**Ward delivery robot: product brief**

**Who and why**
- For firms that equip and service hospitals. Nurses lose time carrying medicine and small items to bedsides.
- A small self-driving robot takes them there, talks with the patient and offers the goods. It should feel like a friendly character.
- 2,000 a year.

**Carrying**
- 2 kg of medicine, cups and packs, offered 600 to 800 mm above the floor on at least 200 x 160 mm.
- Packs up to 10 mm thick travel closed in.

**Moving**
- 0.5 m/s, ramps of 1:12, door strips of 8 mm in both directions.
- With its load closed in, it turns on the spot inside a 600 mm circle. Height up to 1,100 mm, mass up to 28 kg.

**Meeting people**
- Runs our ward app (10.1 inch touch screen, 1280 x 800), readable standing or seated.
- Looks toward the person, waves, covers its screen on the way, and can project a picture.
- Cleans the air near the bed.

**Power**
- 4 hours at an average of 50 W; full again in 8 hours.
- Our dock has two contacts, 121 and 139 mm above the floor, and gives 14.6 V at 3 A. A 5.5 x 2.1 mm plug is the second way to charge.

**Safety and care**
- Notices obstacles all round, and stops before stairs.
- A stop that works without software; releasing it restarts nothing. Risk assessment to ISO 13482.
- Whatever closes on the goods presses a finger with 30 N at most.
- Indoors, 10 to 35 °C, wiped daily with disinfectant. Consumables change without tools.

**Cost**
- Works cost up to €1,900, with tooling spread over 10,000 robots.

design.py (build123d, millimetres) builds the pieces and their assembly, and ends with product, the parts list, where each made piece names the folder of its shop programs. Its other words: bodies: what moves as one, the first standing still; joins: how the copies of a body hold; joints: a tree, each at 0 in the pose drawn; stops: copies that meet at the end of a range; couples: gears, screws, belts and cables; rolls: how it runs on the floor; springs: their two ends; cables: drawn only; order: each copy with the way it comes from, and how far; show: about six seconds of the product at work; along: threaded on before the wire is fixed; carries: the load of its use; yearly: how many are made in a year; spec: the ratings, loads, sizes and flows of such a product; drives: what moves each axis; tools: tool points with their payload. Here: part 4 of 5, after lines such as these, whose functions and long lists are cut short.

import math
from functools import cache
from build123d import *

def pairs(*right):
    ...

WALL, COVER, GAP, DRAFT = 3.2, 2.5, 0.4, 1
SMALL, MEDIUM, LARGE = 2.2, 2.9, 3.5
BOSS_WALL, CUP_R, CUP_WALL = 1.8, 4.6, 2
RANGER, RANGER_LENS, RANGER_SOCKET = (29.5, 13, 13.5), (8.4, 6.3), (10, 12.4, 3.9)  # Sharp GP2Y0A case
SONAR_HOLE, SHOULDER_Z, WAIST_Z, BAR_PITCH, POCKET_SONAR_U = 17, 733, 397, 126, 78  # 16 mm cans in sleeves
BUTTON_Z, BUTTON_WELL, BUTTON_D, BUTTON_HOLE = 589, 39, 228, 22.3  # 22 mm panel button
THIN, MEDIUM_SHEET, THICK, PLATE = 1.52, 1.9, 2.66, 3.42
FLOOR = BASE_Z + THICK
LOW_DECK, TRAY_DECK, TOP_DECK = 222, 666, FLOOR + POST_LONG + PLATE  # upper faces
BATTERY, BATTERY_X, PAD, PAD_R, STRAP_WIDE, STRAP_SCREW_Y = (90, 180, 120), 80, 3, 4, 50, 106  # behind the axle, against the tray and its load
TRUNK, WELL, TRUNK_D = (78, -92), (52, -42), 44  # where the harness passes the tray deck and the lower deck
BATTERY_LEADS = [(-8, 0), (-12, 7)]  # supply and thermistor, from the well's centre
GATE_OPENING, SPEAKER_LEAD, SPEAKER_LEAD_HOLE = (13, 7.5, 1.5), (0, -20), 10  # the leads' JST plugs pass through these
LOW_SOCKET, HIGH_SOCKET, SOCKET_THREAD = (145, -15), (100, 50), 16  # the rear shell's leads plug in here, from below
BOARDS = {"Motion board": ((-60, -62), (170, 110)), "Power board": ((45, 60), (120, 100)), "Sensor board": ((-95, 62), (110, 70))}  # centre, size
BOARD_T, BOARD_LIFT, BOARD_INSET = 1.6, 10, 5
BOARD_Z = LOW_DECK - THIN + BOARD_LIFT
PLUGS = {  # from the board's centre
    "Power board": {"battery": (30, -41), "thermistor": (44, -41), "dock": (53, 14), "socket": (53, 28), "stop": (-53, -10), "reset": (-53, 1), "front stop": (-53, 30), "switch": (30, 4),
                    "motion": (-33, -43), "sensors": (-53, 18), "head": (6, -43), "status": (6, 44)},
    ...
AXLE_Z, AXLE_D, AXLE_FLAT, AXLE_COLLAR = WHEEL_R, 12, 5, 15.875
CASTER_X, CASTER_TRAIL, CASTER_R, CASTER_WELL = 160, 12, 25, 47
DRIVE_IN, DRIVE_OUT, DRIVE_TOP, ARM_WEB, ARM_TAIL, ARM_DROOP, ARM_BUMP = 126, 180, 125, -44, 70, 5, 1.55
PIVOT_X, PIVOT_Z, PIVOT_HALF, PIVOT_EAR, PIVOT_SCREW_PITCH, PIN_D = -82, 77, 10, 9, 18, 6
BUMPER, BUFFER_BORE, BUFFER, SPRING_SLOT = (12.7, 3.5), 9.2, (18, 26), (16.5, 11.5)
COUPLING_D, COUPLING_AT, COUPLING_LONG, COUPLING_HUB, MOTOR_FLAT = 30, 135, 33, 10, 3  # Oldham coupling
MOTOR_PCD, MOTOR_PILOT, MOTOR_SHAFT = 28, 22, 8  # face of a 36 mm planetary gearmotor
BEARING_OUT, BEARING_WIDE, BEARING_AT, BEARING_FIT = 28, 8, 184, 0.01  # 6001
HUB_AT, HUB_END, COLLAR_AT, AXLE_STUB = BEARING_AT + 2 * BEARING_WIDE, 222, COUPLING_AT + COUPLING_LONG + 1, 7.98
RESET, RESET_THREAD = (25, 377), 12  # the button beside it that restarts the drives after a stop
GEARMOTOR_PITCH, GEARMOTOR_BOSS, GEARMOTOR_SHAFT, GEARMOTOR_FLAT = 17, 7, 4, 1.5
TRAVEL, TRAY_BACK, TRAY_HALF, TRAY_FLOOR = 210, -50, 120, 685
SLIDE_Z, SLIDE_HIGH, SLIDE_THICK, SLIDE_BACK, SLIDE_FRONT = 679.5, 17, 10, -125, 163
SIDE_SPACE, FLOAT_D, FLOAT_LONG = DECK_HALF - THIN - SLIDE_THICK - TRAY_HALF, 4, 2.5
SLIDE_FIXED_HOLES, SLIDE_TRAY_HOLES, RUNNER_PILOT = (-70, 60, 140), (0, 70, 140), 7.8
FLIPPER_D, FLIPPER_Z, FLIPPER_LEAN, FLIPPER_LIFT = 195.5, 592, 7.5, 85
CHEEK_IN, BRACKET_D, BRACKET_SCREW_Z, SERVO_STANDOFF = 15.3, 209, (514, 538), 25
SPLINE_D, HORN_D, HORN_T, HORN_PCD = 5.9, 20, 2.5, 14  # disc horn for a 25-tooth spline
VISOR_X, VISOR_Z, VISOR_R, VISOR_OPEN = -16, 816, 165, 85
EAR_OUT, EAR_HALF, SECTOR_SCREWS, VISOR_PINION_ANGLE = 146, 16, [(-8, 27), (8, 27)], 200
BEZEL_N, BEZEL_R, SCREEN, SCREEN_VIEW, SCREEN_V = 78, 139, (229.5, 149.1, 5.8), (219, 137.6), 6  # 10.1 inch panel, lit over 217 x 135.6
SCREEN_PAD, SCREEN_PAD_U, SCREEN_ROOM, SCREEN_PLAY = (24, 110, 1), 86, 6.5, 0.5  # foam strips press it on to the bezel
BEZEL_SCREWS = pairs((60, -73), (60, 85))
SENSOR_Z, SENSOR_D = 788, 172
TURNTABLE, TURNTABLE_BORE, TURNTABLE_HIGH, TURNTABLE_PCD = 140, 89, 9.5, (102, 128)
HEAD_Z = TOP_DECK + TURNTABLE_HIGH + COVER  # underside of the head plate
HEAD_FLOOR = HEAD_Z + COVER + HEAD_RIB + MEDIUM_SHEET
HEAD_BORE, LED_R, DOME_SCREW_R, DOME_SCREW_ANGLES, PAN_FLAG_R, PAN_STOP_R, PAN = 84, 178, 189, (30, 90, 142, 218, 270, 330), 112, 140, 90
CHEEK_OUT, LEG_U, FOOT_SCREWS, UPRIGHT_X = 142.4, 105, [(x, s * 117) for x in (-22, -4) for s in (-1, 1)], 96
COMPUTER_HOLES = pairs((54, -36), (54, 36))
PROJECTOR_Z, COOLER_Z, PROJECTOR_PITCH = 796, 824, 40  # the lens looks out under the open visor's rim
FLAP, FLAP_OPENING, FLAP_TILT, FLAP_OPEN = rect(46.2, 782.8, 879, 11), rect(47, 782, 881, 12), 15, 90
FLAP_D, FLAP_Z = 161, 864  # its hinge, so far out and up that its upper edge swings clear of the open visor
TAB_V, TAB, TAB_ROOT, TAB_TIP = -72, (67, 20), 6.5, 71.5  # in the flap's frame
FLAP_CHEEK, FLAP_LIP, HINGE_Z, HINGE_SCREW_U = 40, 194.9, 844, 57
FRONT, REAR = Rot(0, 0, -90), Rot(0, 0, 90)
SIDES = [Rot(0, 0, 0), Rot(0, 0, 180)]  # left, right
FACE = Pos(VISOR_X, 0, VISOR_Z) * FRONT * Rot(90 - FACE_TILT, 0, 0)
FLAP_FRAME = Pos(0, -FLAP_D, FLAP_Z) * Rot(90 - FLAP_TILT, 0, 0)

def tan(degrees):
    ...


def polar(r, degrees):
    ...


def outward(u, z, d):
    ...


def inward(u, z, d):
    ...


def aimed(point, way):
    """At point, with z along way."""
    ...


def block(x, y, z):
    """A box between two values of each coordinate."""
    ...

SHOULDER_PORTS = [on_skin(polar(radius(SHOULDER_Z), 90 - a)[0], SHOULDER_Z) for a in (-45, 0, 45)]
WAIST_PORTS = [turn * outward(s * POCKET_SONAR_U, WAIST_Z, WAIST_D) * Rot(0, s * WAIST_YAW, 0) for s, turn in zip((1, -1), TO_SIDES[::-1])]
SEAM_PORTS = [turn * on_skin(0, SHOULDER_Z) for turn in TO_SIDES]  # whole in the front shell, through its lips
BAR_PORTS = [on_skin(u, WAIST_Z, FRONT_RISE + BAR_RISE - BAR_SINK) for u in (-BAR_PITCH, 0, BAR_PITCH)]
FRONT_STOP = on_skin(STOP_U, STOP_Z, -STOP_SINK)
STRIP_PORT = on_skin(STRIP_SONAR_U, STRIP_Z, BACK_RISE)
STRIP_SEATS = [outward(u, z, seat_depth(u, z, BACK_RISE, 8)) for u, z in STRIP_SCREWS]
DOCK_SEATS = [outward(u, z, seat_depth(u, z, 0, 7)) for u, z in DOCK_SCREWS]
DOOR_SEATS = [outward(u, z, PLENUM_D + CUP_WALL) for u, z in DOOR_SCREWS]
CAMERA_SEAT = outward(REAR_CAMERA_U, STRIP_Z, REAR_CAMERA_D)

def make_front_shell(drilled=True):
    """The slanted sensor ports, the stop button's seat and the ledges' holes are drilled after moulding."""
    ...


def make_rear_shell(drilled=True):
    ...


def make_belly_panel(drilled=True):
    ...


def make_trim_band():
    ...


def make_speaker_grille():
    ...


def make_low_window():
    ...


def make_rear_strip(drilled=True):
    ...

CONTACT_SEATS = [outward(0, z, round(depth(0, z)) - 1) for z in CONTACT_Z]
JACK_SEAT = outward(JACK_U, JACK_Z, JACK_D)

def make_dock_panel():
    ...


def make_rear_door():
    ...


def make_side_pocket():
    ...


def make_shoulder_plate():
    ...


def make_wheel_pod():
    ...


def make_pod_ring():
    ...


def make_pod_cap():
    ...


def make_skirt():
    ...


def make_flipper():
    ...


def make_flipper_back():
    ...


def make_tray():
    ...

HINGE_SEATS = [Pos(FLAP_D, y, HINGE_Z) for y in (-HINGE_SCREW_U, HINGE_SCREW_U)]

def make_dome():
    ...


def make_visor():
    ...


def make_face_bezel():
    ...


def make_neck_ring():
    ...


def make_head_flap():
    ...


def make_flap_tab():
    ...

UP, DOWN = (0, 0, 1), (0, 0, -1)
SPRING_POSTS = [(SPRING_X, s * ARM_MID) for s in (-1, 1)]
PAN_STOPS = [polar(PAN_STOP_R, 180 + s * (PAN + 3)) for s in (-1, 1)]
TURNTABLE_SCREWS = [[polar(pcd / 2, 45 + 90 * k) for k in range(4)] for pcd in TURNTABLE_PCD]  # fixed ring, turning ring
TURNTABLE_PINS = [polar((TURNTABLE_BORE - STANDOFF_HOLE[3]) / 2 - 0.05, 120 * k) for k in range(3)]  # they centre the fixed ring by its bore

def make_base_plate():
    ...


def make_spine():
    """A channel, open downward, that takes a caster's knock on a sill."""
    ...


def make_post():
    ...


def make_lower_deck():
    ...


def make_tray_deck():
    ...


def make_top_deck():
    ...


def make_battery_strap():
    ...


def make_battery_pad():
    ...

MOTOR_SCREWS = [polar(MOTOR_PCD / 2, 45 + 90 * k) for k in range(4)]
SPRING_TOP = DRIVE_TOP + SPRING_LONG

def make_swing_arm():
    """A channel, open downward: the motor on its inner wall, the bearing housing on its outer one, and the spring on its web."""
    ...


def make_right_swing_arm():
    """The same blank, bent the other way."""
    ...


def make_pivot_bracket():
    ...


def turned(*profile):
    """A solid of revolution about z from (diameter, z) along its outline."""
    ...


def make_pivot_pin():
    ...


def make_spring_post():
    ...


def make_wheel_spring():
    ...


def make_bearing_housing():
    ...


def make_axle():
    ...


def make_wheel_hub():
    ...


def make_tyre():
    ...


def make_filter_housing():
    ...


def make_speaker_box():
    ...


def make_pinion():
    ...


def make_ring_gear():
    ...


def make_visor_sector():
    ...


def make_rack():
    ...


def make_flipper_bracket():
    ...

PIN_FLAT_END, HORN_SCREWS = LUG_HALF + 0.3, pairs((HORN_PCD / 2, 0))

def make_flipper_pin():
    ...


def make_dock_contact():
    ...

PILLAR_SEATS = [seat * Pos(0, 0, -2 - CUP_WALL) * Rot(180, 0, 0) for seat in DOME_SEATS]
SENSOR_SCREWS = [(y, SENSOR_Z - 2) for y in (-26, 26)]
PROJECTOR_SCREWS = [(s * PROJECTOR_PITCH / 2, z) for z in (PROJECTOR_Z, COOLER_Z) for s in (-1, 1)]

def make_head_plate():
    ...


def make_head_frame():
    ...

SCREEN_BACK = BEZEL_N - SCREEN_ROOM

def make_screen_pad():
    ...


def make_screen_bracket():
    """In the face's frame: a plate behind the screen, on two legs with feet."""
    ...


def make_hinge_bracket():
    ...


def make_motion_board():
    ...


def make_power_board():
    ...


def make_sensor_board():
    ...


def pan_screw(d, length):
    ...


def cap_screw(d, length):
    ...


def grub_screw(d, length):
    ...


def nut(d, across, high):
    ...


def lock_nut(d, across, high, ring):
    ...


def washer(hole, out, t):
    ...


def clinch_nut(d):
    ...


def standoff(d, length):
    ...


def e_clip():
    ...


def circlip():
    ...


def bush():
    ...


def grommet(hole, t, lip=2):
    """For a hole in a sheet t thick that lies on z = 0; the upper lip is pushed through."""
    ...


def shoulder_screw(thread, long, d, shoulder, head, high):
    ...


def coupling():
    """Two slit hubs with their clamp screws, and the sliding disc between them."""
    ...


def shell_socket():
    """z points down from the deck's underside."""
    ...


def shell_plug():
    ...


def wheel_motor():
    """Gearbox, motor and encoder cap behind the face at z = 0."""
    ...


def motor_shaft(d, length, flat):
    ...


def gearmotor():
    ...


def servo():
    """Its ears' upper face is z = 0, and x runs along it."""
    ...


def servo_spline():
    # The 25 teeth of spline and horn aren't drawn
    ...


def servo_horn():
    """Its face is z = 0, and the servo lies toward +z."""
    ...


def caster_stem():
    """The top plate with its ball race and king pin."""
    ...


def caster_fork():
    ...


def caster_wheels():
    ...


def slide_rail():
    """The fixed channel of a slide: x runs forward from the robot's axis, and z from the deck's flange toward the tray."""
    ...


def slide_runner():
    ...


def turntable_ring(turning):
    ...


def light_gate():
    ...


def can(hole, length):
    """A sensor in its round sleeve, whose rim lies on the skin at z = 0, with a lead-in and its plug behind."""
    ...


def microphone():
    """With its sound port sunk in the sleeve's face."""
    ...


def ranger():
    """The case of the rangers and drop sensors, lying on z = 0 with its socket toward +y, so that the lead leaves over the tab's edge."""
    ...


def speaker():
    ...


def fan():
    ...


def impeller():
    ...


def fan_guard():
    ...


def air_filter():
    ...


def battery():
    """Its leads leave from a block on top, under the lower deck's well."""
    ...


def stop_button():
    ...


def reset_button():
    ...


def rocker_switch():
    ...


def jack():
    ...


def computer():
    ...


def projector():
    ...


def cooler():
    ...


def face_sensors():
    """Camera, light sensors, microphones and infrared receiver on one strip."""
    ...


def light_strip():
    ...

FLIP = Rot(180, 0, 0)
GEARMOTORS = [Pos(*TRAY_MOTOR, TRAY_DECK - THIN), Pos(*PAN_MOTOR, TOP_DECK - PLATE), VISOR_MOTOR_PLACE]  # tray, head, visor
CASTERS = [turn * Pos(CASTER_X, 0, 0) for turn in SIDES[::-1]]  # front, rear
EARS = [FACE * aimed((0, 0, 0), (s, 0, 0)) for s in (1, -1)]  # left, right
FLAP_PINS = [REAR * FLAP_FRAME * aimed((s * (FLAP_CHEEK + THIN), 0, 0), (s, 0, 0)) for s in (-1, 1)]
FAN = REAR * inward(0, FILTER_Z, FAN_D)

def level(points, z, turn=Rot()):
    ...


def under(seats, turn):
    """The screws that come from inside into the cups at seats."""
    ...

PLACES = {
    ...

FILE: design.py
    # 1-5 front shell, 6-8 belly panel, 9-11 rear shell, 12 rear strip, 13-14 in the seam
    "Sonar": [FRONT * p for p in SHOULDER_PORTS + WAIST_PORTS + BAR_PORTS] + [REAR * p for p in [*SHOULDER_PORTS, STRIP_PORT]] + [FRONT * p for p in SEAM_PORTS],
    # Back
    "Rear shell": [REAR], "Rear strip": [REAR], "Dock panel": [REAR], "Rear door": [REAR],
    "Rear cover screw": under(STRIP_SEATS + DOCK_SEATS, REAR),
    "Rear shell screw": [REAR * seat for seat in DOOR_SEATS],
    "Dock camera": [REAR * CAMERA_SEAT],
    "Stop button": [REAR * outward(0, BUTTON_Z, BUTTON_D), FRONT * FRONT_STOP],  # back, front
    "Button nut": [REAR * inward(0, BUTTON_Z, BUTTON_D - CUP_WALL), FRONT * FRONT_STOP * Pos(0, 0, -WALL) * FLIP],
    "Dock contact": [REAR * seat for seat in CONTACT_SEATS], "Contact nut": under(CONTACT_SEATS, REAR),
    "Charging socket": [REAR * JACK_SEAT], "Socket nut": under([JACK_SEAT], REAR),
    # Head
    "Turntable seat": [Pos(0, 0, TOP_DECK)], "Turntable ring": [Pos(0, 0, TOP_DECK)], "Ring gear": [Pos(0, 0, HEAD_Z)],
    "Turntable screw": level(TURNTABLE_SCREWS[0], TOP_DECK - PLATE, FLIP),
    "Stop pin": level(PAN_STOPS, TOP_DECK - PLATE), "Turntable pin": level(TURNTABLE_PINS, TOP_DECK - PLATE),
    "Head plate": [Pos()], "Head frame": [Pos()], "Neck ring": [Pos()], "Dome": [Pos()],
    "Head screw": level(TURNTABLE_SCREWS[1], HEAD_FLOOR),
    "Light strip": [Pos(0, 0, HEAD_Z + COVER + 2)],
    "Dome screw": PILLAR_SEATS,
    "Foot nut": level(FOOT_SCREWS, HEAD_FLOOR - MEDIUM_SHEET, FLIP), "Foot screw": level(FOOT_SCREWS, HEAD_FLOOR + MEDIUM_SHEET),
    "Face sensors": [FRONT * outward(0, SENSOR_Z, SENSOR_D)],
    "Face sensor screw": [FRONT * inward(u, z, SENSOR_D - MEDIUM_SHEET) for u, z in SENSOR_SCREWS],
    "Projector": [REAR * outward(0, PROJECTOR_Z, UPRIGHT_X)], "Projector cooler": [REAR * outward(0, COOLER_Z, UPRIGHT_X)],
    "Projector screw": [REAR * inward(u, z, UPRIGHT_X - MEDIUM_SHEET) for u, z in PROJECTOR_SCREWS],
    "Screen bracket": [FACE], "Face bezel": [FACE], "Visor": [FACE],
    "Screen": [FACE * Pos(0, SCREEN_V, BEZEL_N - SCREEN[2])],
    "Screen pad": [FACE * p for p in level(pairs((SCREEN_PAD_U, SCREEN_V)), SCREEN_BACK)],
    "Bezel screw": [FACE * p for p in level(BEZEL_SCREWS, SCREEN_BACK - MEDIUM_SHEET, FLIP)],
    "Computer": [FACE * Pos(0, 0, SCREEN_BACK - BOARD_LIFT) * FLIP],
    "Computer standoff": [FACE * p for p in level(COMPUTER_HOLES, SCREEN_BACK, FLIP)],
    "Computer screw": [FACE * p for p in level(COMPUTER_HOLES, SCREEN_BACK - BOARD_LIFT - BOARD_T, FLIP)],
    "Visor sector": [FACE * Plane.YZ.offset(EAR_OUT).location],
    "Sector screw": [FACE * aimed((EAR_OUT - COVER - 0.24, v, n), (-1, 0, 0)) for v, n in SECTOR_SCREWS],
    "Visor bush": [ear * Pos(0, 0, EAR_OUT - COVER) for ear in EARS],
    "Visor nut": [ear * Pos(0, 0, CHEEK_OUT - MEDIUM_SHEET) * FLIP for ear in EARS],
    "Visor pivot": [ear * Pos(0, 0, CHEEK_OUT - MEDIUM_SHEET + 0.9) for ear in EARS],
    "Head flap": [REAR * FLAP_FRAME], "Flap tab": [REAR * FLAP_FRAME * Pos(0, TAB_V)],
    "Hinge bracket": [Pos(FLAP_D, s * FLAP_CHEEK, HINGE_Z) * Rot(0, 0, s * 90) for s in (-1, 1)],
    "Hinge washer": FLAP_PINS, "Hinge screw": [p * Pos(0, 0, 0.6) for p in FLAP_PINS],
    "Hinge bracket screw": [seat * Pos(0, 0, -THIN) * FLIP for seat in HINGE_SEATS],
}


def copies(name, shape):
    return [place * shape for place in PLACES[name]]


if __name__ == "__main__":
    assembly = Compound(children=[
        *copies("Front shell", make_front_shell()),  # Front shell
        *copies("Rear shell", make_rear_shell()),  # Rear shell
        *copies("Belly panel", make_belly_panel()),  # Belly panel
        *copies("Trim band", make_trim_band()),  # Trim band
        *copies("Speaker grille", make_speaker_grille()),  # Speaker grille
        *copies("Low window", make_low_window()),  # Low window
        *copies("Rear strip", make_rear_strip()),  # Rear strip
        *copies("Dock panel", make_dock_panel()),  # Dock panel
        *copies("Rear door", make_rear_door()),  # Rear door
        *copies("Side pocket", make_side_pocket()),  # Side pocket
        *copies("Shoulder plate", make_shoulder_plate()),  # Shoulder plate
        *copies("Wheel pod", make_wheel_pod()),  # Wheel pod
        *copies("Pod ring", make_pod_ring()),  # Pod ring
        *copies("Pod cap", make_pod_cap()),  # Pod cap
        *copies("Skirt", make_skirt()),  # Skirt
        *copies("Flipper", make_flipper()),  # Flipper
        *copies("Flipper back", make_flipper_back()),  # Flipper back
        *copies("Tray", make_tray()),  # Tray
        *copies("Dome", make_dome()),  # Dome
        *copies("Visor", make_visor()),  # Visor
        *copies("Face bezel", make_face_bezel()),  # Face bezel
        *copies("Neck ring", make_neck_ring()),  # Neck ring
        *copies("Head flap", make_head_flap()),  # Head flap
        *copies("Flap tab", make_flap_tab()),  # Flap tab
        *copies("Base plate", make_base_plate()),  # Base plate
        *copies("Post", make_post()),  # Post
        *copies("Lower deck", make_lower_deck()),  # Lower deck
        *copies("Tray deck", make_tray_deck()),  # Tray deck
        *copies("Top deck", make_top_deck()),  # Top deck
        *copies("Battery strap", make_battery_strap()),  # Battery strap
        *copies("Battery pad", make_battery_pad()),  # Battery pad
        *copies("Spine", make_spine()),  # Spine
        *copies("Swing arm", make_swing_arm()),  # Swing arm
        *copies("Right swing arm", make_right_swing_arm()),  # Right swing arm
        *copies("Pivot bracket", make_pivot_bracket()),  # Pivot bracket
        *copies("Pivot pin", make_pivot_pin()),  # Pivot pin
        *copies("Spring post", make_spring_post()),  # Spring post
        *copies("Wheel spring", make_wheel_spring()),  # Wheel spring
        *copies("Bearing housing", make_bearing_housing()),  # Bearing housing
        *copies("Axle", make_axle()),  # Axle
        *copies("Wheel hub", make_wheel_hub()),  # Wheel hub
        *copies("Tyre", make_tyre()),  # Tyre
        *copies("Filter housing", make_filter_housing()),  # Filter housing
        *copies("Speaker box", make_speaker_box()),  # Speaker box
        *copies("Pinion", make_pinion()),  # Pinion
        *copies("Ring gear", make_ring_gear()),  # Ring gear
        *copies("Visor sector", make_visor_sector()),  # Visor sector
        *copies("Rack", make_rack()),  # Rack
        *copies("Flipper bracket", make_flipper_bracket()),  # Flipper bracket
        *copies("Flipper pin", make_flipper_pin()),  # Flipper pin
        *copies("Dock contact", make_dock_contact()),  # Dock contact
        *copies("Head plate", make_head_plate()),  # Head plate
        *copies("Head frame", make_head_frame()),  # Head frame
        *copies("Screen bracket", make_screen_bracket()),  # Screen bracket
        *copies("Screen pad", make_screen_pad()),  # Screen pad
        *copies("Hinge bracket", make_hinge_bracket()),  # Hinge bracket
        *copies("Motion board", make_motion_board()),  # Motion board
        *copies("Power board", make_power_board()),  # Power board
        *copies("Sensor board", make_sensor_board()),  # Sensor board
        *copies("Arm bush", bush()),  # Arm bush
        *copies("Flipper bush", bush()),  # Flipper bush
        *copies("Visor bush", bush()),  # Visor bush
        *copies("Coupling", coupling()),  # Coupling
        *copies("Arm buffer", washer(BUFFER_BORE, *BUFFER)),  # Arm buffer
        *copies("Arm bumper", turned((0, 0), (BUMPER[0], 0), (BUMPER[0] - 2, -BUMPER[1]), (0, -BUMPER[1]))),  # Arm bumper
        *copies("Shell socket", shell_socket()),  # Shell socket
        *copies("Shell plug", shell_plug()),  # Shell plug
        *copies("Shell socket nut", nut(SOCKET_THREAD, 19, 3)),  # Shell socket nut
        *copies("Trunk grommet", grommet(TRUNK_D, THIN)),  # Trunk grommet
        *copies("Speaker grommet", grommet(SPEAKER_LEAD_HOLE, COVER, 1)),  # Speaker grommet
        *copies("Circlip", circlip()),  # Circlip
        *copies("Spring washer", washer(5.3, 30, 1.5)),  # Spring washer
        *copies("Wheel washer", washer(5.3, 20, 1.5)),  # Wheel washer
        *copies("Visor pivot", shoulder_screw(5, 6, PIN_D, 5, 10, 4.5)),  # Visor pivot
        *copies("Float screw", shoulder_screw(3, 2.5, FLOAT_D, FLOAT_LONG, 7, 2.5)),  # Float screw
        *copies("Wheel motor", wheel_motor()),  # Wheel motor
        *copies("Wheel motor shaft", motor_shaft(MOTOR_SHAFT, 20, MOTOR_FLAT)),  # Wheel motor shaft
        *copies("Gearmotor", gearmotor()),  # Gearmotor
        *copies("Gearmotor shaft", motor_shaft(GEARMOTOR_SHAFT, 12, GEARMOTOR_FLAT)),  # Gearmotor shaft
        *copies("Servo", servo()),  # Servo
        *copies("Servo spline", servo_spline()),  # Servo spline
        *copies("Servo horn", servo_horn()),  # Servo horn
        *copies("Caster stem", caster_stem()),  # Caster stem
        *copies("Caster fork", caster_fork()),  # Caster fork
        *copies("Caster wheels", caster_wheels()),  # Caster wheels
        *copies("Slide rail", slide_rail()),  # Slide rail
        *copies("Slide runner", slide_runner()),  # Slide runner
        *copies("Turntable seat", turntable_ring(0)),  # Turntable seat
        *copies("Turntable ring", turntable_ring(1)),  # Turntable ring
        *copies("Fan", fan()),  # Fan
        *copies("Fan impeller", impeller()),  # Fan impeller
        *copies("Fan guard", fan_guard()),  # Fan guard
        *copies("Main switch", rocker_switch()),  # Main switch
        *copies("Air filter", air_filter()),  # Air filter
        *copies("Battery", battery()),  # Battery
        *copies("Light gate", light_gate()),  # Light gate
        *copies("Sonar", can(SONAR_HOLE, 15)),  # Sonar
        *copies("Microphone", microphone()),  # Microphone
        *copies("Dock camera", can(SONAR_HOLE, 20)),  # Dock camera
        *copies("Ranger", ranger()),  # Ranger
        *copies("Drop sensor", ranger()),  # Drop sensor
        *copies("Speaker", speaker()),  # Speaker
        *copies("Stop button", stop_button()),  # Stop button
        *copies("Button nut", nut(22, 26, 4)),  # Button nut
        *copies("Reset button", reset_button()),  # Reset button
        *copies("Reset nut", nut(RESET_THREAD, 14, 2.5)),  # Reset nut
        *copies("Screen", block((-SCREEN[0] / 2, SCREEN[0] / 2), (-SCREEN[1] / 2, SCREEN[1] / 2), (0, SCREEN[2]))),  # Screen
        *copies("Computer", computer()),  # Computer
        *copies("Projector", projector()),  # Projector
        *copies("Projector cooler", cooler()),  # Projector cooler
        *copies("Face sensors", face_sensors()),  # Face sensors
        *copies("Light strip", light_strip()),  # Light strip
        *copies("Post screw", cap_screw(5, 12)),  # Post screw
        *copies("Wheel screw", cap_screw(5, 12)),  # Wheel screw
        *copies("Spring screw", cap_screw(5, 12)),  # Spring screw
        *copies("Pivot screw", cap_screw(5, 8)),  # Pivot screw
        *copies("Caster screw", cap_screw(5, 14)),  # Caster screw
        *copies("Deck screw", cap_screw(4, 16)),  # Deck screw
        *copies("Housing screw", pan_screw(4, 14)),  # Housing screw
        *copies("Skirt screw", pan_screw(4, 10)),  # Skirt screw
        *copies("Strap screw", cap_screw(4, 8)),  # Strap screw
        *copies("Pocket screw", pan_screw(4, 6)),  # Pocket screw
        *copies("Pod screw", pan_screw(4, 8)),  # Pod screw
        *copies("Turntable screw", pan_screw(4, 10)),  # Turntable screw
        *copies("Foot screw", pan_screw(4, 6)),  # Foot screw
        *copies("Purifier screw", pan_screw(4, 14)),  # Purifier screw
        *copies("Head screw", pan_screw(4, 25)),  # Head screw
        *copies("Wheel motor screw", cap_screw(3, 8)),  # Wheel motor screw
        *copies("Board screw", pan_screw(3, 6)),  # Board screw
        *copies("Gearmotor screw", pan_screw(3, 6)),  # Gearmotor screw
        *copies("Computer screw", pan_screw(3, 6)),  # Computer screw
        *copies("Face sensor screw", pan_screw(3, 6)),  # Face sensor screw
        *copies("Projector screw", pan_screw(3, 6)),  # Projector screw
        *copies("Gate screw", pan_screw(3, 8)),  # Gate screw
        *copies("Pan motor screw", pan_screw(3, 8)),  # Pan motor screw
        *copies("Rail screw", pan_screw(3, 4)),  # Rail screw
        *copies("Servo screw", pan_screw(3, 8)),  # Servo screw
        *copies("Drop sensor screw", pan_screw(3, 6)),  # Drop sensor screw
        *copies("Ranger screw", pan_screw(3, 6)),  # Ranger screw
        *copies("Horn centre screw", pan_screw(3, 6)),  # Horn centre screw
        *copies("Horn screw", pan_screw(3, 5)),  # Horn screw
        *copies("Runner screw", pan_screw(MEDIUM, 8)),  # Runner screw
        *copies("Bezel screw", pan_screw(MEDIUM, 8)),  # Bezel screw
        *copies("Rack screw", pan_screw(MEDIUM, 8)),  # Rack screw
        *copies("Bracket screw", pan_screw(MEDIUM, 9.5)),  # Bracket screw
        *copies("Cap screw", pan_screw(MEDIUM, 9.5)),  # Cap screw
        *copies("Sector screw", pan_screw(MEDIUM, 9.5)),  # Sector screw
        *copies("Hinge screw", pan_screw(MEDIUM, 8)),  # Hinge screw
        *copies("Hinge bracket screw", pan_screw(MEDIUM, 9.5)),  # Hinge bracket screw
        *copies("Panel screw", pan_screw(MEDIUM, 9.5)),  # Panel screw
        *copies("Rear cover screw", pan_screw(MEDIUM, 9.5)),  # Rear cover screw
        *copies("Speaker screw", pan_screw(MEDIUM, 13)),  # Speaker screw
        *copies("Shoulder screw", pan_screw(SMALL, 8)),  # Shoulder screw
        *copies("Front shell screw", pan_screw(LARGE, 16)),  # Front shell screw
        *copies("Rear shell screw", pan_screw(LARGE, 16)),  # Rear shell screw
        *copies("Dome screw", pan_screw(LARGE, 16)),  # Dome screw
        *copies("Fan screw", pan_screw(LARGE, 35)),  # Fan screw
        *copies("Base nut", clinch_nut(4)),  # Base nut
        *copies("Lower deck nut", clinch_nut(4)),  # Lower deck nut
        *copies("Tray deck nut", clinch_nut(4)),  # Tray deck nut
        *copies("Foot nut", clinch_nut(4)),  # Foot nut
        *copies("Visor nut", clinch_nut(5)),  # Visor nut
        *copies("Pivot nut", clinch_nut(5)),  # Pivot nut
        *copies("Gate nut", clinch_nut(3)),  # Gate nut
        *copies("Board standoff", standoff(3, BOARD_LIFT)),  # Board standoff
        *copies("Computer standoff", standoff(3, BOARD_LIFT)),  # Computer standoff
        *copies("Servo standoff", standoff(3, SERVO_STANDOFF)),  # Servo standoff
        *copies("Turntable pin", standoff(3, 8)),  # Turntable pin
        *copies("Stop pin", standoff(4, 12)),  # Stop pin
        *copies("Battery pin", standoff(4, 10)),  # Battery pin
        *copies("Pinion set screw", grub_screw(3, 3)),  # Pinion set screw
        *copies("Caster nut", lock_nut(5, 8, 4.7, 1.5)),  # Caster nut
        *copies("Housing nut", lock_nut(4, 7, 3.2, 1.8)),  # Housing nut
        *copies("Contact nut", nut(4, 7, 3.2)),  # Contact nut
        *copies("Socket nut", nut(8, 13, 4)),  # Socket nut
        *copies("Pivot clip", e_clip()),  # Pivot clip
        *copies("Hinge washer", washer(3.2, 7, 0.5)),  # Hinge washer
        *copies("Bearing outer ring", washer(17.2, BEARING_OUT, BEARING_WIDE)),  # Bearing outer ring
        *copies("Bearing inner ring", washer(AXLE_D, 17.1, BEARING_WIDE)),  # Bearing inner ring
        *copies("Charging socket", jack()),  # Charging socket
    ])


# ---------------------------------------------------------------- The product

WHITE, BLACK, GREY, NATURAL, SMOKE = "#f4f4f8 plastic", "#141418 plastic", "#55585e plastic", "#e8e4d8 plastic", "#18161c plastic"
BLUE, RING_BLUE, NAVY, ZINC, BLACK_PAINT = "#1250b8 plastic", "#1c2f9c plastic", "#141a3c plastic", "zinc steel", "black paint"
STEEL, BAR, ACETAL = "steel DC01", "free-cutting steel 11SMnPb30", "acetal (POM)"
ALLOY, ALLOY_SHEET, PROFILE = "aluminium 6061-T6", "aluminium 5052-H32", "aluminium 6061-T6"
WHEEL_MOTOR = "DC gear motor 36 mm, planetary, 12 V 25 W, 71:1, 59 rpm, with Hall encoder"
GEARMOTOR = "DC gear motor 25 mm, 12 V 3 W, 75:1, 80 rpm, with Hall encoder"
SERVO_UNIT = "metal-geared servo 40 x 20, 6 V, 1.1 N m"
CASTER, SLIDE, TURNTABLE_UNIT = "twin-wheel castor 50 mm, top plate 42 x 42 with holes at 32", "telescopic ball slide 17 x 10 x 288", "ball turntable bearing 140 x 89"
FAN_UNIT, BUSH = "fan 120 x 25 with brushless motor, 12 V 4 W", "flanged acetal bush 6 x 8"


def made(name, material, finish):
    return {"folder": name.lower().replace(" ", "_"), "material": material, "finish": finish}


def bought(name, finish, material, grams, threads=()):
    return {"bought": name, "finish": finish, "material": material, "grams": grams, "threads": list(threads)}


def thread(d, pitch, at, start, end, male=False):
    return {"male": male, "d": d, "pitch": pitch, "from": [*at, start], "to": [*at, end]}


MADE = {
    "Front shell": ("ABS", WHITE),
    "Rear shell": ("ABS", WHITE),
    "Belly panel": ("ABS", WHITE),
    "Trim band": ("ABS", NAVY),
    "Speaker grille": (ALLOY_SHEET, BLACK_PAINT),
    "Low window": ("PC", SMOKE),
    "Rear strip": ("ABS", BLACK),
    "Dock panel": ("PC", SMOKE),
    "Rear door": ("ABS", WHITE),
    "Side pocket": ("ABS", BLACK),
    "Shoulder plate": ("ABS", BLACK),
    "Wheel pod": ("ABS", WHITE),
    "Pod ring": ("ABS", NAVY),
    "Pod cap": ("ABS", WHITE),
    "Skirt": ("ABS", BLACK),
    "Flipper": ("ABS", BLUE),
    "Flipper back": ("ABS", BLUE),
    "Tray": ("PC-ABS", BLACK),
    "Dome": ("ABS", WHITE),
    "Visor": ("PC", "clear"),
    "Face bezel": ("ABS", BLACK),
    "Neck ring": ("PC", RING_BLUE),
    "Head flap": ("ABS", WHITE),
    "Flap tab": ("ABS", BLUE),
    "Base plate": (STEEL, ZINC),
    "Post": (PROFILE, "aluminium"),
    "Lower deck": (STEEL, ZINC),
    "Tray deck": (STEEL, ZINC),
    "Top deck": (ALLOY_SHEET, "aluminium"),
    "Battery strap": (STEEL, ZINC),
    "Battery pad": ("foam", "black foam"),
    "Swing arm": (STEEL, ZINC),
    "Pivot bracket": (STEEL, ZINC),
    "Pivot pin": (BAR, ZINC),
    "Spring post": (PROFILE, "aluminium"),
    "Wheel spring": ("spring steel", "blackened steel"),
    "Bearing housing": (ALLOY, "aluminium"),
    "Axle": (BAR, "blackened steel"),
    "Wheel hub": ("PA6-GF30", GREY),
    "Tyre": ("TPU", "black rubber"),
    "Filter housing": ("ABS", GREY),
    "Speaker box": ("ABS", BLACK),
    "Pinion": ("brass C360", "brass"),
    "Ring gear": (ACETAL, NATURAL),
    "Visor sector": (ACETAL, NATURAL),
    "Rack": (ACETAL, BLACK),
    "Flipper bracket": (STEEL, "blackened steel"),
    "Flipper pin": (BAR, "blackened steel"),
    "Dock contact": ("brass C360", "nickel"),
    "Head plate": ("ABS", BLACK),
    "Head frame": (ALLOY_SHEET, "aluminium"),
    "Screen bracket": (ALLOY_SHEET, "aluminium"),
    "Hinge bracket": (STEEL, ZINC),
    "Motion board": ("FR4", "green plastic"),
    "Power board": ("FR4", "green plastic"),
    "Sensor board": ("FR4", "green plastic"),
    "Screen pad": ("foam", "black foam"),
    "Right swing arm": (STEEL, ZINC),
    "Spine": (STEEL, ZINC),
}
UNITS = {
    "Arm bush": bought(BUSH, NATURAL, ACETAL, 0.2),
    "Flipper bush": bought(BUSH, NATURAL, ACETAL, 0.2),
    "Visor bush": bought(BUSH, NATURAL, ACETAL, 0.2),
    "Coupling": bought("Oldham coupling 30 x 33, 8 N m, clamp hubs with D bores 8", "aluminium", ALLOY, 50),
    "Arm buffer": bought("polyurethane buffer sleeve 18 x 9.2 x 26, 90 Shore A", "#b8862c rubber", "TPU", 6),
    "Shell socket": bought("keyed round panel socket M16, 10 poles, 4 A a pole", "nickel", "zinc", 9, [thread(SOCKET_THREAD, 1, (0, 0), *ends, True) for ends in ((2, 8), (0, -7))]),
    "Shell plug": bought("keyed round cable plug M16, 10 poles, 4 A a pole", "nickel", "zinc", 16, [thread(SOCKET_THREAD, 1, (0, 0), 3, 8)]),
    "Shell socket nut": bought("panel nut M16 x 1", "nickel", "brass C360", 3, [thread(SOCKET_THREAD, 1, (0, 0), 0, 3)]),
    "Trunk grommet": bought("rubber grommet for a 44 mm hole", "black rubber", "rubber", 5),
    "Speaker grommet": bought("split rubber grommet for a 10 mm hole", "black rubber", "rubber", 1),
    "Circlip": bought("circlip DIN 472 28 x 1.2", "blackened steel", "spring steel", 2),
    "Spring washer": bought("wide washer 5.3 x 30 x 1.5", ZINC, STEEL, 8),
    "Wheel washer": bought("wide washer 5.3 x 20 x 1.5", ZINC, STEEL, 3),
    "Visor pivot": bought("shoulder screw 6 x 5, M5", ZINC, STEEL, 5, [thread(5, 0.8, (0, 0), 0, -6, True)]),
    "Float screw": bought("shoulder screw 4 x 2.5, M3", ZINC, STEEL, 1, [thread(3, 0.5, (0, 0), 0, -2.5, True)]),
    "Wheel motor": bought(WHEEL_MOTOR, "steel", STEEL, 470, [thread(3, 0.5, p, 0, -8) for p in MOTOR_SCREWS]),
    "Wheel motor shaft": bought(WHEEL_MOTOR, "steel", STEEL, 12),
    "Gearmotor": bought(GEARMOTOR, "steel", STEEL, 100, [thread(3, 0.5, (0, s * GEARMOTOR_PITCH / 2), 0, -5.5) for s in (-1, 1)]),
    "Gearmotor shaft": bought(GEARMOTOR, "steel", STEEL, 2),
    "Servo": bought(SERVO_UNIT, BLACK, "ABS", 54),

    "Servo spline": bought(SERVO_UNIT, "brass", "brass C360", 2, [thread(3, 0.5, (0, 0), 14.5, 7.5)]),
    "Servo horn": bought("disc servo horn 20 mm, 25-tooth spline", "aluminium", ALLOY, 3, [thread(3, 0.5, p, 0, HORN_T) for p in HORN_SCREWS]),
    "Caster stem": bought(CASTER, ZINC, STEEL, 45),
    "Caster fork": bought(CASTER, BLACK, "PA6", 28),
    "Caster wheels": bought(CASTER, GREY, "PA6", 50),
    "Slide rail": bought(SLIDE, ZINC, STEEL, 105, [thread(3, 0.5, (d, 0), 0, 2.5) for d in SLIDE_FIXED_HOLES]),
    "Slide runner": bought(SLIDE, ZINC, STEEL, 55),
    "Turntable seat": bought(TURNTABLE_UNIT, "aluminium", ALLOY, 100, [thread(4, 0.7, p, 0, TURNTABLE_HIGH - 1) for p in TURNTABLE_SCREWS[0]]),
    "Turntable ring": bought(TURNTABLE_UNIT, "aluminium", ALLOY, 120, [thread(4, 0.7, p, TURNTABLE_HIGH, 1) for p in TURNTABLE_SCREWS[1]]),
    "Fan": bought(FAN_UNIT, BLACK, "PBT-GF30", 110),
    "Fan impeller": bought(FAN_UNIT, BLACK, "PBT-GF30", 50),
    "Fan guard": bought("wire finger guard for a 120 mm fan", "chrome", STEEL, 32),
    "Air filter": bought("pleated HEPA and carbon filter 226 x 158 x 30 with a 3 mm foam edge", "white felt", "foam", 220),
    "Battery": bought("LiFePO4 battery pack 12.8 V 20 Ah with protection board and thermistor", "#2a5fb0 plastic", "PVC", 2400),
    "Light gate": bought("slotted photo interrupter 3.3 V", BLACK, "PC", 2),
    "Sonar": bought("ultrasonic range sensor 16 mm in a flanged sleeve, 5 V, I2C", BLACK, "ABS", 6),
    "Microphone": bought("electret microphone 9.7 mm in a flanged sleeve", GREY, "ABS", 2),
    "Dock camera": bought("docking camera module 5 V USB", BLACK, "ABS", 8),
    "Ranger": bought("infrared range sensor GP2Y0A21, 5 V", BLACK, "ABS", 4),
    "Drop sensor": bought("infrared range sensor GP2Y0A41, 5 V", BLACK, "ABS", 4),
    "Speaker": bought("loudspeaker 3 inch, 4 ohm 5 W", BLACK_PAINT, STEEL, 150),
    "Stop button": bought("latching stop push button 22 mm, 1 NC, 24 V 3 A", "#3a4a78 plastic", "PC", 25, [thread(22, 1, (0, 0), 0, -14, True)]),
    "Button nut": bought("panel nut M22 x 1", BLACK, "PA6", 2, [thread(22, 1, (0, 0), 0, 4)]),
    "Reset button": bought("momentary push button 12 mm, 1 NO, 24 V 2 A", BLUE, "PC", 5, [thread(RESET_THREAD, 0.75, (0, 0), 0, -9, True)]),
    "Reset nut": bought("panel nut M12 x 0.75", "nickel", "brass C360", 1, [thread(RESET_THREAD, 0.75, (0, 0), 0, 2.5)]),
    "Screen": bought("touch screen 10.1 inch 1280 x 800, 5 V 4 W", "#141820 plastic", "glass", 340),
    "Computer": bought("single-board computer, quad core, Wi-Fi, 12 V 8 W (9 to 15 V in, 12 V and 5 V out), with heat sink", "green plastic", "FR4", 110),
    "Projector": bought("DLP pico projector module 12 V 10 W", BLACK, ALLOY, 110, [thread(3, 0.5, p, 0, 7) for p in pairs((PROJECTOR_PITCH / 2, 0))]),
    "Projector cooler": bought("heat sink with blower 12 V 1 W", "aluminium", ALLOY, 80, [thread(3, 0.5, p, 0, 7) for p in pairs((PROJECTOR_PITCH / 2, 0))]),
    "Face sensors": bought("camera and microphone array module with light and infrared sensors, 5 V USB", BLACK, "ABS", 22, [thread(3, 0.5, (y, z - SENSOR_Z), 0, 7) for y, z in SENSOR_SCREWS]),
    "Light strip": bought("flexible LED strip, 40 blue lamps, 12 V 4 W, self-adhesive", WHITE, "PVC", 25),
}
UNITS["Circlip"]["flexible"] = True
# Set screws and the machine screws of drives and pivots come with a locking patch, which their standard names don't say
STANDARD = {
    "ISO4762 M5x12": ["Post screw", "Wheel screw", "Spring screw"],
    "ISO4762 M5x14": ["Caster screw"],
    "ISO4762 M5x8": ["Pivot screw"],
    "ISO4762 M4x8": ["Strap screw"],
    "ISO4762 M4x16": ["Deck screw"],
    "ISO7045 M4x8": ["Pod screw"],
    "ISO7045 M4x10": ["Skirt screw", "Turntable screw"],
    "ISO7045 M4x6": ["Foot screw", "Pocket screw"],
    "ISO7045 M4x14": ["Housing screw", "Purifier screw"],
    "ISO7045 M4x25": ["Head screw"],
    "ISO4762 M3x8": ["Wheel motor screw"],
    "ISO7045 M3x6": ["Board screw", "Gearmotor screw", "Computer screw", "Face sensor screw", "Projector screw", "Drop sensor screw", "Ranger screw", "Horn centre screw"],
    "ISO7045 M3x5": ["Horn screw"],
    "ISO7045 M3x4": ["Rail screw"],
    "ISO7045 M3x8": ["Servo screw", "Gate screw", "Pan motor screw"],
    "TAPPING 2.9x8": ["Runner screw", "Bezel screw", "Rack screw", "Hinge screw"],
    "TAPPING 2.9x9.5": ["Bracket screw", "Cap screw", "Sector screw", "Hinge bracket screw", "Panel screw", "Rear cover screw"],
    "TAPPING 2.9x13": ["Speaker screw"],
    "TAPPING 2.2x8": ["Shoulder screw"],
    "TAPPING 3.5x16": ["Front shell screw", "Rear shell screw", "Dome screw"],
    "TAPPING 3.5x35": ["Fan screw"],
    "CLINCH M4": ["Base nut", "Lower deck nut", "Tray deck nut", "Foot nut"],
    "CLINCH M3": ["Gate nut"],
    "CLINCH M5": ["Visor nut", "Pivot nut"],
    "STANDOFF M3x10": ["Board standoff", "Computer standoff"],
    "STANDOFF M3x8": ["Turntable pin"],
    "STANDOFF M3x25": ["Servo standoff"],
    "STANDOFF M4x10": ["Battery pin"],
    "STANDOFF M4x12": ["Stop pin"],
    "FOOT 12.7x3.5": ["Arm bumper"],
    "ISO4026 M3x3": ["Pinion set screw"],
    "ISO7040 M5": ["Caster nut"],
    "ISO10511 M4": ["Housing nut"],
    "ISO4032 M4": ["Contact nut"],
    "ISO4035 M8x1": ["Socket nut"],
    "DIN6799 4": ["Pivot clip"],
    "DIN137 M3": ["Hinge washer"],
    "BEARING 6001": ["Bearing outer ring", "Bearing inner ring"],
    "JACK 5.5x2.1": ["Charging socket"],
    "SWITCH rocker": ["Main switch"],  # rated 20 A at 12 V
}


def of(name, *numbers):
    """The copies of a piece: all, or those with these numbers."""
    return [f"{name}-{k}" for k in numbers or range(1, len(PLACES[name]) + 1)]


def every(*names):
    return [copy for name in names for copy in of(name)]


def side(k, *names):
    """The copies of these pieces on the left (0) or the right (1)."""
    return [copy for name in names for half in [len(PLACES[name]) // 2] for copy in of(name)[k * half:(k + 1) * half]]


def place(copy):
    name, _, number = copy.rpartition("-")
    return PLACES[name][int(number) - 1]


def way(location, vector=UP):
    """A direction of location's frame, in the robot's."""
    return [round(v, 5) for v in (location * Pos(*vector)).position - location.position]


def spot(location, *point):
    return [round(v, 3) for v in (location * Pos(*point)).position]


def put(what, along=UP, travel=60, frame=None):
    """One step: the copies come from along, in frame or else in the first one's own."""
    what = [what] if isinstance(what, str) else what
    return {"put": what, "from": way(place(what[0]) if frame is None else frame, along), "travel": travel}


def fit(what, along=UP, travel=25):
    """Screws, nuts and the like, each along its own axis: one step for all that come the same way."""
    steps = {}
    for copy in what:
        steps.setdefault(tuple(way(place(copy), along)), []).append(copy)
    return [put(batch, along, travel) for batch in steps.values()]


def group(name, first, *steps):
    return {"group": name, "steps": [{"put": [first] if isinstance(first, str) else first}, *steps]}


WORLD, OUT, IN = Pos(), (0, -1, 0), (0, 1, 0)
HANDS, ARMS = ("left", "right"), ("Swing arm-1", "Right swing arm-1")


def drive_steps(k):
    hand, turn = HANDS[k], SIDES[k]
    bearings = [[a, b] for a, b in zip(side(k, "Bearing outer ring"), side(k, "Bearing inner ring"))]
    return [
        group(f"{hand} bearing unit", side(k, "Bearing housing"), *[put(b, travel=25) for b in bearings], put(side(k, "Circlip"), travel=10), put(side(k, "Axle"), DOWN)),
        group(f"{hand} wheel", side(k, "Wheel hub"), {"put": side(k, "Tyre"), "in_place": "poured"}),  # the tyre is injection-moulded over the hub
        group(f"{hand} pivot", side(k, "Pivot bracket"), *fit(side(k, "Pivot nut"), travel=10)),
        group(f"{hand} drive", ARMS[k], *fit(side(k, "Arm bush"), DOWN, 8),
              put(side(k, "Wheel motor", "Wheel motor shaft"), DOWN, 30), *fit(side(k, "Wheel motor screw"), travel=60), put(side(k, "Coupling")),
              put(f"@{hand} bearing unit", OUT, 60, turn), *fit(side(k, "Housing screw")),
              *[{"put": [n], "path": [way(place(n), (0, 0, 8)), [math.copysign(85, place(n).position.X), 0, 0]]} for n in side(k, "Housing nut")],
              put(f"@{hand} pivot", DOWN, 30, WORLD), put(side(k, "Pivot pin")), put(side(k, "Pivot clip"), (-1, 0, 0), 12),
              put(f"@{hand} wheel", OUT, 60, turn), *fit(side(k, "Wheel washer")), *fit(side(k, "Wheel screw"))),
        put(f"@{hand} drive", UP, 150, WORLD),
    ]


def side_steps(k):
    hand, turn = HANDS[k], SIDES[k]
    return [
        group(f"{hand} flipper", side(k, "Flipper back"), put(side(k, "Flipper"), travel=20)),
        group(f"{hand} bracket", side(k, "Flipper bracket"), *fit(side(k, "Servo standoff"), travel=25), *fit(side(k, "Flipper bush"), DOWN, 8)),
        group(f"{hand} servo", side(k, "Servo", "Servo spline"), put(side(k, "Servo horn"), DOWN, 10), *fit(side(k, "Horn centre screw")),
              put(side(k, "Flipper pin"), DOWN, 10), *fit(side(k, "Horn screw"))),
        group(f"{hand} pocket", side(k, "Side pocket"), put(f"@{hand} bracket", IN, 60, turn), *fit(side(k, "Bracket screw"), travel=40),
              put(f"@{hand} flipper", OUT, 70, turn), put(f"@{hand} servo", (1, 0, 0), 60, turn), *fit(side(k, "Servo screw"), travel=45)),
        put(f"@{hand} pocket", OUT, 100, turn), *fit(side(k, "Pocket screw"), travel=40),
        put(side(k, "Shoulder plate"), OUT, 20), *fit(side(k, "Shoulder screw")),
        group(f"{hand} pod", side(k, "Wheel pod"), put(side(k, "Pod ring"), travel=15), put(side(k, "Pod cap"), travel=20), *fit(side(k, "Cap screw"), travel=80)),
        put(f"@{hand} pod", OUT, 90, turn), *fit(side(k, "Pod screw"), travel=90),
    ]


def socket_steps(k):
    return [put(f"Shell socket-{k}", travel=20), *fit(of("Shell socket nut", k))]


def gearmotor_steps(k, screws):
    return [put([f"Gearmotor-{k}", f"Gearmotor shaft-{k}"], DOWN, 20), *fit(screws),
            group(f"pinion {k}", f"Pinion-{k}", *fit(of("Pinion set screw", k), travel=10)), put(f"@pinion {k}", UP, 15, GEARMOTORS[k - 1])]


ORDER = [
    {"put": ["Base plate-1"]}, *fit(every("Base nut", "Battery pin"), travel=12), put(of("Arm bumper"), DOWN, 10),
    *fit(every("Ranger", "Drop sensor")), *fit(every("Ranger screw", "Drop sensor screw")),
    put("Spine-1", DOWN, 30), *[put(side(k, "Caster stem", "Caster fork", "Caster wheels"), DOWN, 30) for k in (0, 1)],
    *[{"put": [n], "from": [math.copysign(1, place(n).position.X), 0, 0], "travel": 45} for n in of("Caster nut", 2, 4, 5, 7, 1, 3, 6, 8)], *fit(of("Caster screw")),
    put(of("Spring post")), *fit(of("Spring screw", 1, 2)), *drive_steps(0), *drive_steps(1), *fit(of("Pivot screw")),
    put(of("Arm buffer"), travel=35), put(of("Wheel spring")), put(of("Spring washer"), travel=20), *fit(of("Spring screw", 3, 4)),
    put(of("Post")), *fit(of("Post screw", 1, 2, 3, 4)),
    put("Battery-1", travel=700), put("Battery pad-1", travel=600), put("Battery strap-1", travel=700), *fit(of("Strap screw")),
    group("lower deck", "Lower deck-1", *fit(of("Lower deck nut"), travel=10), put("Trunk grommet-1", travel=10), *socket_steps(1),
          put(of("Board standoff"), travel=15), put(every(*BOARDS), travel=20), *fit(of("Board screw"))),
    put("@lower deck", UP, 580, WORLD), *fit(of("Deck screw", 1, 2, 3, 4)),
    group("tray deck", "Tray deck-1", *fit(of("Tray deck nut") + of("Gate nut", 1, 2, 3, 4), travel=10), put("Trunk grommet-2", travel=10), *socket_steps(2),
          *gearmotor_steps(1, of("Gearmotor screw", 1, 2)), put(of("Light gate", 1, 2), travel=20),
          *fit(of("Gate screw", 1, 2, 3, 4)), *[put(side(k, "Slide rail", "Slide runner"), travel=20) for k in (0, 1)], *fit(every("Rail screw", "Float screw"))),
    put("@tray deck", UP, 130, WORLD), *fit(of("Deck screw", 5, 6, 7, 8)),
    group("tray", "Tray-1", put("Rack-1", DOWN, 20), *fit(of("Rack screw"))),
    put("@tray", UP, 40, WORLD), *fit(of("Runner screw")),
    group("top deck", "Top deck-1", *fit(every("Stop pin", "Turntable pin") + of("Gate nut", 5, 6), travel=15), *gearmotor_steps(2, of("Pan motor screw")),
          put("Light gate-3", travel=20), *fit(of("Gate screw", 5, 6))),
    put("@top deck", UP, 80, WORLD), *fit(of("Post screw", 5, 6, 7, 8)),
    group("head frame", "Head frame-1", *fit(every("Foot nut", "Visor nut"), travel=10), put("Face sensors-1", travel=20), *fit(of("Face sensor screw")),
          put("Projector-1", travel=20), put("Projector cooler-1", travel=20), *fit(of("Projector screw"))),
    group("face", "Face bezel-1", put("Screen-1", DOWN, 20),
          group("screen bracket", "Screen bracket-1", put(of("Screen pad"), travel=10), put(of("Computer standoff"), travel=15), put("Computer-1", travel=110), *fit(of("Computer screw"))),
          put("@screen bracket", DOWN, 20, FACE), *fit(of("Bezel screw"))),
    group("visor", "Visor-1", *fit(of("Visor bush"), DOWN, 8), put("Visor sector-1", travel=15), *fit(of("Sector screw"))),
    group("flap", "Head flap-1", put("Flap tab-1", DOWN, 75), put(of("Hinge bracket"), DOWN, 30, REAR * FLAP_FRAME), *fit(of("Hinge washer")), *fit(of("Hinge screw"))),
    group("dome", "Dome-1", put("@flap", DOWN, 90, REAR * FLAP_FRAME), *fit(of("Hinge bracket screw"), travel=80)),
    group("head", ["Turntable seat-1", "Turntable ring-1"], put("Ring gear-1", travel=20), put("Head plate-1", travel=20), put("Light strip-1", travel=30),
          put("@head frame", UP, 40, WORLD), *fit(of("Head screw")), put("@face", UP, 150, WORLD), *fit(of("Foot screw")), *gearmotor_steps(3, of("Gearmotor screw", 3, 4)),
          put("@visor", UP, 200, FACE), *fit(of("Visor pivot")), put("Neck ring-1", travel=240), put("@dome", UP, 240, WORLD), *fit(of("Dome screw"), travel=45)),
    put("@head", UP, 40, WORLD), *fit(of("Turntable screw")),
    *side_steps(0), *side_steps(1),
    group("front", "Front shell-1", put("Belly panel-1", OUT, 40), *fit(of("Panel screw")), put("Trim band-1", OUT, 30), put("Speaker grille-1", OUT, 30), put("Low window-1", OUT, 30),
          put(of("Speaker"), DOWN, 40), put(of("Speaker box"), DOWN, 50), *fit(of("Speaker screw"), travel=50), put(of("Speaker grommet"), DOWN, 10),
          *fit(of("Sonar", *range(1, 9), 13, 14) + of("Microphone")), put("Stop button-2", travel=50), *fit(of("Button nut", 2), travel=45)),
    # The front shell is screwed on and plugged in through the open back, before the purifier closes it
    put("@front", OUT, 460, FRONT), *fit(of("Front shell screw")),
    group("purifier", "Filter housing-1", put(["Fan-1", "Fan impeller-1"], travel=30), put("Fan guard-1", travel=15), *fit(of("Fan screw"), travel=45), put("Main switch-1", travel=25),
          put("Reset button-1", travel=25), *fit(of("Reset nut"))),
    put("@purifier", OUT, 80, REAR), *fit(of("Purifier screw"), travel=130),
    group("dock panel", "Dock panel-1", put(of("Dock contact"), travel=20), *fit(of("Contact nut")), put("Charging socket-1", travel=25), *fit(of("Socket nut"))),
    group("back", "Rear shell-1", put("@dock panel", OUT, 50, REAR), put("Rear strip-1", OUT, 30), *fit(of("Rear cover screw")),
          put("Stop button-1", travel=50), *fit(of("Button nut", 1), travel=45), *fit(of("Sonar", 9, 10, 11, 12) + of("Dock camera"), travel=30)),
    # The rear shell's two plugs go in while it stands off on their service loops
    put(of("Shell plug"), travel=20), put("@back", OUT, 280, REAR), *fit(of("Rear shell screw"), travel=70),
    put("Skirt-1", DOWN, 80), *fit(of("Skirt screw"), travel=70), put("Air filter-1", travel=120), put("Rear door-1", OUT, 40),
]

BODIES = {
    "body": ["Base plate-1"],
    "tray": every("Tray", "Rack", "Rack screw", "Slide runner", "Runner screw"),
    "head": every("Turntable ring", "Ring gear", "Head plate", "Head frame", "Neck ring", "Dome", "Head screw", "Light strip", "Dome screw", "Foot nut", "Foot screw",
                  "Face sensors", "Face sensor screw", "Projector", "Projector cooler", "Projector screw", "Screen bracket", "Face bezel", "Screen", "Screen pad", "Bezel screw",
                  "Computer", "Computer standoff", "Computer screw", "Visor nut", "Visor pivot", "Hinge bracket", "Hinge washer", "Hinge bracket screw") + of("Gearmotor", 3) + of("Gearmotor screw", 3, 4),
    "visor": every("Visor", "Visor sector", "Sector screw", "Visor bush"),
    "flap": every("Head flap", "Flap tab", "Hinge screw"),
    "impeller": ["Fan impeller-1"],
    **{f"{name} pinion": [f"Pinion-{k}", f"Pinion set screw-{k}", f"Gearmotor shaft-{k}"] for k, name in enumerate(("tray", "head", "visor"), 1)},
}
JOINTS = [
    {"name": "tray", "type": "slide", "on": "body", "moves": "tray", "at": [-TRAVEL, 0, SLIDE_Z], "axis": [-1, 0, 0], "range": [-TRAVEL, 0]},
    {"name": "head pan", "type": "hinge", "on": "body", "moves": "head", "at": [0, 0, TOP_DECK + TURNTABLE_HIGH / 2], "axis": UP, "range": [-PAN, PAN]},
    {"name": "visor", "type": "hinge", "on": "head", "moves": "visor", "at": [VISOR_X, 0, VISOR_Z], "axis": [0, 1, 0], "range": [0, VISOR_OPEN]},
    {"name": "flap", "type": "hinge", "on": "head", "moves": "flap", "at": [FLAP_D, 0, FLAP_Z], "axis": [0, -1, 0], "range": [0, FLAP_OPEN], "holds_by": ["Hinge washer-1", "Hinge screw-1"]},
    {"name": "fan", "type": "hinge", "on": "body", "moves": "impeller", "at": spot(FAN, 0, 0, 12), "axis": way(FAN)},
    *[{"name": f"{name} pinion", "type": "hinge", "on": on, "moves": f"{name} pinion", "at": spot(motor, 0, 0, 0), "axis": way(motor)}
      for name, on, motor in zip(("tray", "head", "visor"), ("body", "body", "head"), GEARMOTORS)],
]
JOINS = [
    # Nuts, standoffs and pins are self-clinching: the sheet flows into a groove that isn't drawn. The filter sticks by its foam edge
    *[[n, host, "press"] for name, host in (("Base nut", "Base plate-1"), ("Lower deck nut", "Lower deck-1"), ("Board standoff", "Lower deck-1"), ("Tray deck nut", "Tray deck-1"),
                                            ("Stop pin", "Top deck-1"), ("Turntable pin", "Top deck-1"), ("Foot nut", "Head frame-1"), ("Visor nut", "Head frame-1"),
                                            ("Computer standoff", "Screen bracket-1"), ("Battery pin", "Base plate-1"), ("Visor bush", "Visor-1"), ("Air filter", "Filter housing-1")) for n in of(name)],
    *[[f"Gate nut-{k}", "Tray deck-1" if k < 5 else "Top deck-1", "press"] for k in range(1, 7)],
    # Band, grille, window and light strip lie on adhesive tape; the sensors are pushed home to their rims and kept there by hot-melt
    *[[n, "Front shell-1", "glue"] for n in every("Trim band", "Speaker grille", "Low window", "Microphone") + of("Sonar", 1, 2, 3, 4, 5, 13, 14)],
    *[[n, "Belly panel-1", "glue"] for n in of("Sonar", 6, 7, 8)],
    *[[n, "Rear shell-1", "glue"] for n in of("Sonar", 9, 10, 11)],
    ["Sonar-12", "Rear strip-1", "glue"], ["Dock camera-1", "Rear strip-1", "glue"],
    ["Light strip-1", "Head plate-1", "glue"], ["Flap tab-1", "Head flap-1", "glue"], ["Battery pad-1", "Battery-1", "glue"],
    *[[n, "Screen bracket-1", "glue"] for n in of("Screen pad")], *[[n, "Base plate-1", "glue"] for n in of("Arm bumper")],
    ["Rear door-1", "Rear shell-1", "snap"],
    ["Main switch-1", "Filter housing-1", "snap"],  # by its own spring wings, which aren't drawn
]
DRIVES = [
    {"joint": "tray", "by": ["Gearmotor-1", "Gearmotor shaft-1"], "rated": 20, "peak": 25, "speed": 40},  # its bridge limits the current, for a finger caught in the slot
    {"joint": "head pan", "by": ["Gearmotor-2", "Gearmotor shaft-2"], "rated": 1.4, "peak": 4, "speed": 45},
    {"joint": "visor", "by": ["Gearmotor-3", "Gearmotor shaft-3"], "rated": 1, "peak": 3, "speed": 45},
    {"joint": "fan", "by": ["Fan-1", "Fan impeller-1"], "rated": 0.01, "peak": 0.02, "speed": 12000},
]
STOPS, SPRINGS = [], []
for k, (hand, end, turn) in enumerate(zip(HANDS, ("front", "rear"), SIDES)):
    BODIES |= {
        f"{hand} arm": [ARMS[k], *side(k, "Arm bush", "Wheel motor", "Wheel motor screw", "Bearing housing", "Housing screw", "Housing nut", "Bearing outer ring", "Circlip")],
        f"{hand} wheel": side(k, "Axle", "Wheel motor shaft", "Coupling", "Bearing inner ring", "Wheel hub", "Tyre", "Wheel washer", "Wheel screw"),
        f"{hand} flipper": side(k, "Flipper", "Flipper back", "Flipper pin", "Servo horn", "Horn screw", "Horn centre screw", "Servo spline"),
        f"{end} caster": side(k, "Caster fork"),
        f"{end} caster wheels": side(k, "Caster wheels"),
    }
    JOINTS += [
        {"name": f"{hand} suspension", "type": "hinge", "on": "body", "moves": f"{hand} arm", "at": [PIVOT_X, SPRING_POSTS[k][1], PIVOT_Z], "axis": OUT, "range": [-ARM_DROOP, ARM_BUMP]},
        {"name": f"{hand} wheel", "type": "hinge", "on": f"{hand} arm", "moves": f"{hand} wheel", "at": spot(turn, 0, -HUB_AT + BEARING_WIDE, AXLE_Z), "axis": OUT},
        {"name": f"{hand} flipper", "type": "hinge", "on": "body", "moves": f"{hand} flipper", "at": spot(turn, 0, -FLIPPER_D, FLIPPER_Z), "axis": way(turn, (-1, 0, 0)), "range": [0, FLIPPER_LIFT]},
        {"name": f"{end} caster swivel", "type": "hinge", "on": "body", "moves": f"{end} caster", "at": spot(CASTERS[k], 0, 0, 45), "axis": UP},
        {"name": f"{end} caster roll", "type": "hinge", "on": f"{end} caster", "moves": f"{end} caster wheels", "at": spot(CASTERS[k], CASTER_TRAIL, 0, CASTER_R), "axis": OUT},
    ]
    STOPS += [{"joint": f"{hand} suspension", "at": at, "between": [ARMS[k], *side(k, stop)]} for at, stop in ((-ARM_DROOP, "Arm bumper"), (ARM_BUMP, "Arm buffer"))]
    SPRINGS += [{"copy": f"Wheel spring-{k + 1}", "from": ["body", [*SPRING_POSTS[k], SPRING_TOP]], "to": [f"{hand} arm", [*SPRING_POSTS[k], DRIVE_TOP]]}]
    JOINS += [
        *[[n, ARMS[k], "press"] for n in side(k, "Arm bush")],
        *[[n, host, "press"] for name, piece in (("Bearing outer ring", "Bearing housing"), ("Bearing inner ring", "Axle"), ("Flipper bush", "Flipper bracket"),
                                                 ("Servo standoff", "Flipper bracket"), ("Pivot nut", "Pivot bracket"), ("Arm buffer", "Spring post"))
          for host in side(k, piece) for n in side(k, name)],
        *[[*side(k, "Coupling", shaft), "clamp"] for shaft in ("Wheel motor shaft", "Axle")],
        [*side(k, "Tyre", "Wheel hub"), "overmould"],
        [*side(k, "Flipper", "Flipper back"), "weld"],  # ultrasonic; the bead that melts isn't drawn
    ]
    DRIVES += [
        {"joint": f"{hand} wheel", "by": side(k, "Wheel motor", "Wheel motor shaft"), "rated": 2, "peak": 5, "speed": 300},
        {"joint": f"{hand} flipper", "by": side(k, "Servo", "Servo spline"), "rated": 0.5, "peak": 1.1, "speed": 60},
    ]


# ---------------------------------------------------------------- Harness


def cable(d, finish, *course):
    """A lead along straight runs, bent round at each corner. A name in the course says which body holds the points after it."""
    bodies, points, body = [], [], "body"
    for step in course:
        if isinstance(step, str):
            body = step
        else:
            bodies, points = [*bodies, body], [*points, Vector(step)]
    legs = [b - a for a, b in zip(points, points[1:])]
    room = [leg.length * (0.9 if k in (0, len(legs) - 1) else 0.48) for k, leg in enumerate(legs)]
    through = [(bodies[0], points[0], legs[0])]
    for k, (come, go) in enumerate(zip(legs, legs[1:])):
        back = min(6 * d * tan(come.get_angle(go) / 2) + d, *room[k:k + 2])
        through += [(bodies[k + 1], points[k + 1] - come.normalized() * back, come), (bodies[k + 1], points[k + 1] + go.normalized() * back, go)]
    through.append((bodies[-1], points[-1], legs[-1]))
    return {"d": d, "finish": finish, "through": [[b, [round(v, 2) for v in p], [round(v, 3) for v in w.normalized()]] for b, p, w in through]}


def cores(finishes, *course):
    """Single cores, 1.4 thick, side by side along one course."""
    shifts = [Vector(1, 1, 1) * (k - (len(finishes) - 1) / 2) for k in range(len(finishes))]
    return [cable(1.4, finish, *[step if isinstance(step, str) else Vector(step) + shift for step in course]) for finish, shift in zip(finishes, shifts)]


def plug(board, name, high, aside=0):
    """Up from a board's plug to the height at which its lead runs."""
    x, y = (a + b for a, b in zip(BOARDS[board][0], PLUGS[board][name]))
    return [(x, y + aside, BOARD_Z + BOARD_T), (x, y + aside, high)]


def column(centre, offset, *heights):
    return [(centre[0] + offset[0], centre[1] + offset[1], z) for z in heights]


def lead(copy, *points):
    """Points in a copy's own frame."""
    return [spot(place(copy), *p) for p in points]


def down_to(points, z):
    return [*points, (*points[-1][:2], z)]


def sonar_lead(k, toward, drop=11):
    """Down from the plug behind a sonar; the two leads of a plug stand side by side."""
    x, y, z = spot(place(f"Sonar-{k}"), 0, 0, -13)
    aside = Vector(-y, x).normalized() * 1.5 * toward
    return [(x + aside.X, y + aside.Y, z - h) for h in (5.8, 6 + drop)]


def sonar_chain(*numbers):
    """One I2C lead from each sonar to the next, counter-clockwise from above."""
    return [cable(2.5, SIGNAL, *sonar_lead(a, 1), *sonar_lead(b, -1)[::-1]) for a, b in zip(numbers, numbers[1:])]


def service_loop(k, z, x, y, aside):
    """At height z from depth x across to y and back: 300 of slack. Then up into a plug of the rear shell."""
    px, py, pz = lead(f"Shell plug-{k}", (0, 0, 36))[0]
    turn, past = x - 0.55 * (x - px), py + aside + 45
    return [(x, y, z), (turn, y, z), (turn, past, z), (px, past, z), (px, py + aside, z), (px, py + aside, pz)]


def sensor_lead(copy, z):
    """Out of the socket of a ranger or drop sensor, and up to the height z."""
    _, top, deep = RANGER_SOCKET
    return down_to(lead(copy, (0, top, deep), (0, top + 5, deep)), z)


def battery_lead(k, z):
    """From the battery's top up through the well."""
    return column(WELL, BATTERY_LEADS[k], FLOOR + BATTERY[2] + 4, z)


def from_socket(k, aside, high):
    """Up from the back of a socket for the rear shell."""
    x, y, z = lead(f"Shell socket-{k}", (0, 0, -10))[0]
    return [(x, y + aside, z), (x, y + aside, high)]


def socket(u, deep=30):
    """Into the row of sockets on the head computer."""
    return lead("Computer-1", (u, 37, 8 + deep), (u, 37, 8))


def through_neck(k):
    """Up the trunk, in over the tray and through the turntable, where the leads twist side by side."""
    (dx, dy), high = polar(10, 72 * k), 708 + 5 * k
    return [*column(TRUNK, (dx, dy), high), (dx, dy, high), "head", (dx, dy, 785)]


POWER, MOTION, SENSING = "Power board", "Motion board", "Sensor board"
SUPPLY, RETURN, MOTOR, SIGNAL = "#c02020 rubber", "black rubber", "#303030 rubber", "#9a9ca0 rubber"
TWIN, UNDER_DECK = (SUPPLY, RETURN), LOW_DECK - 16
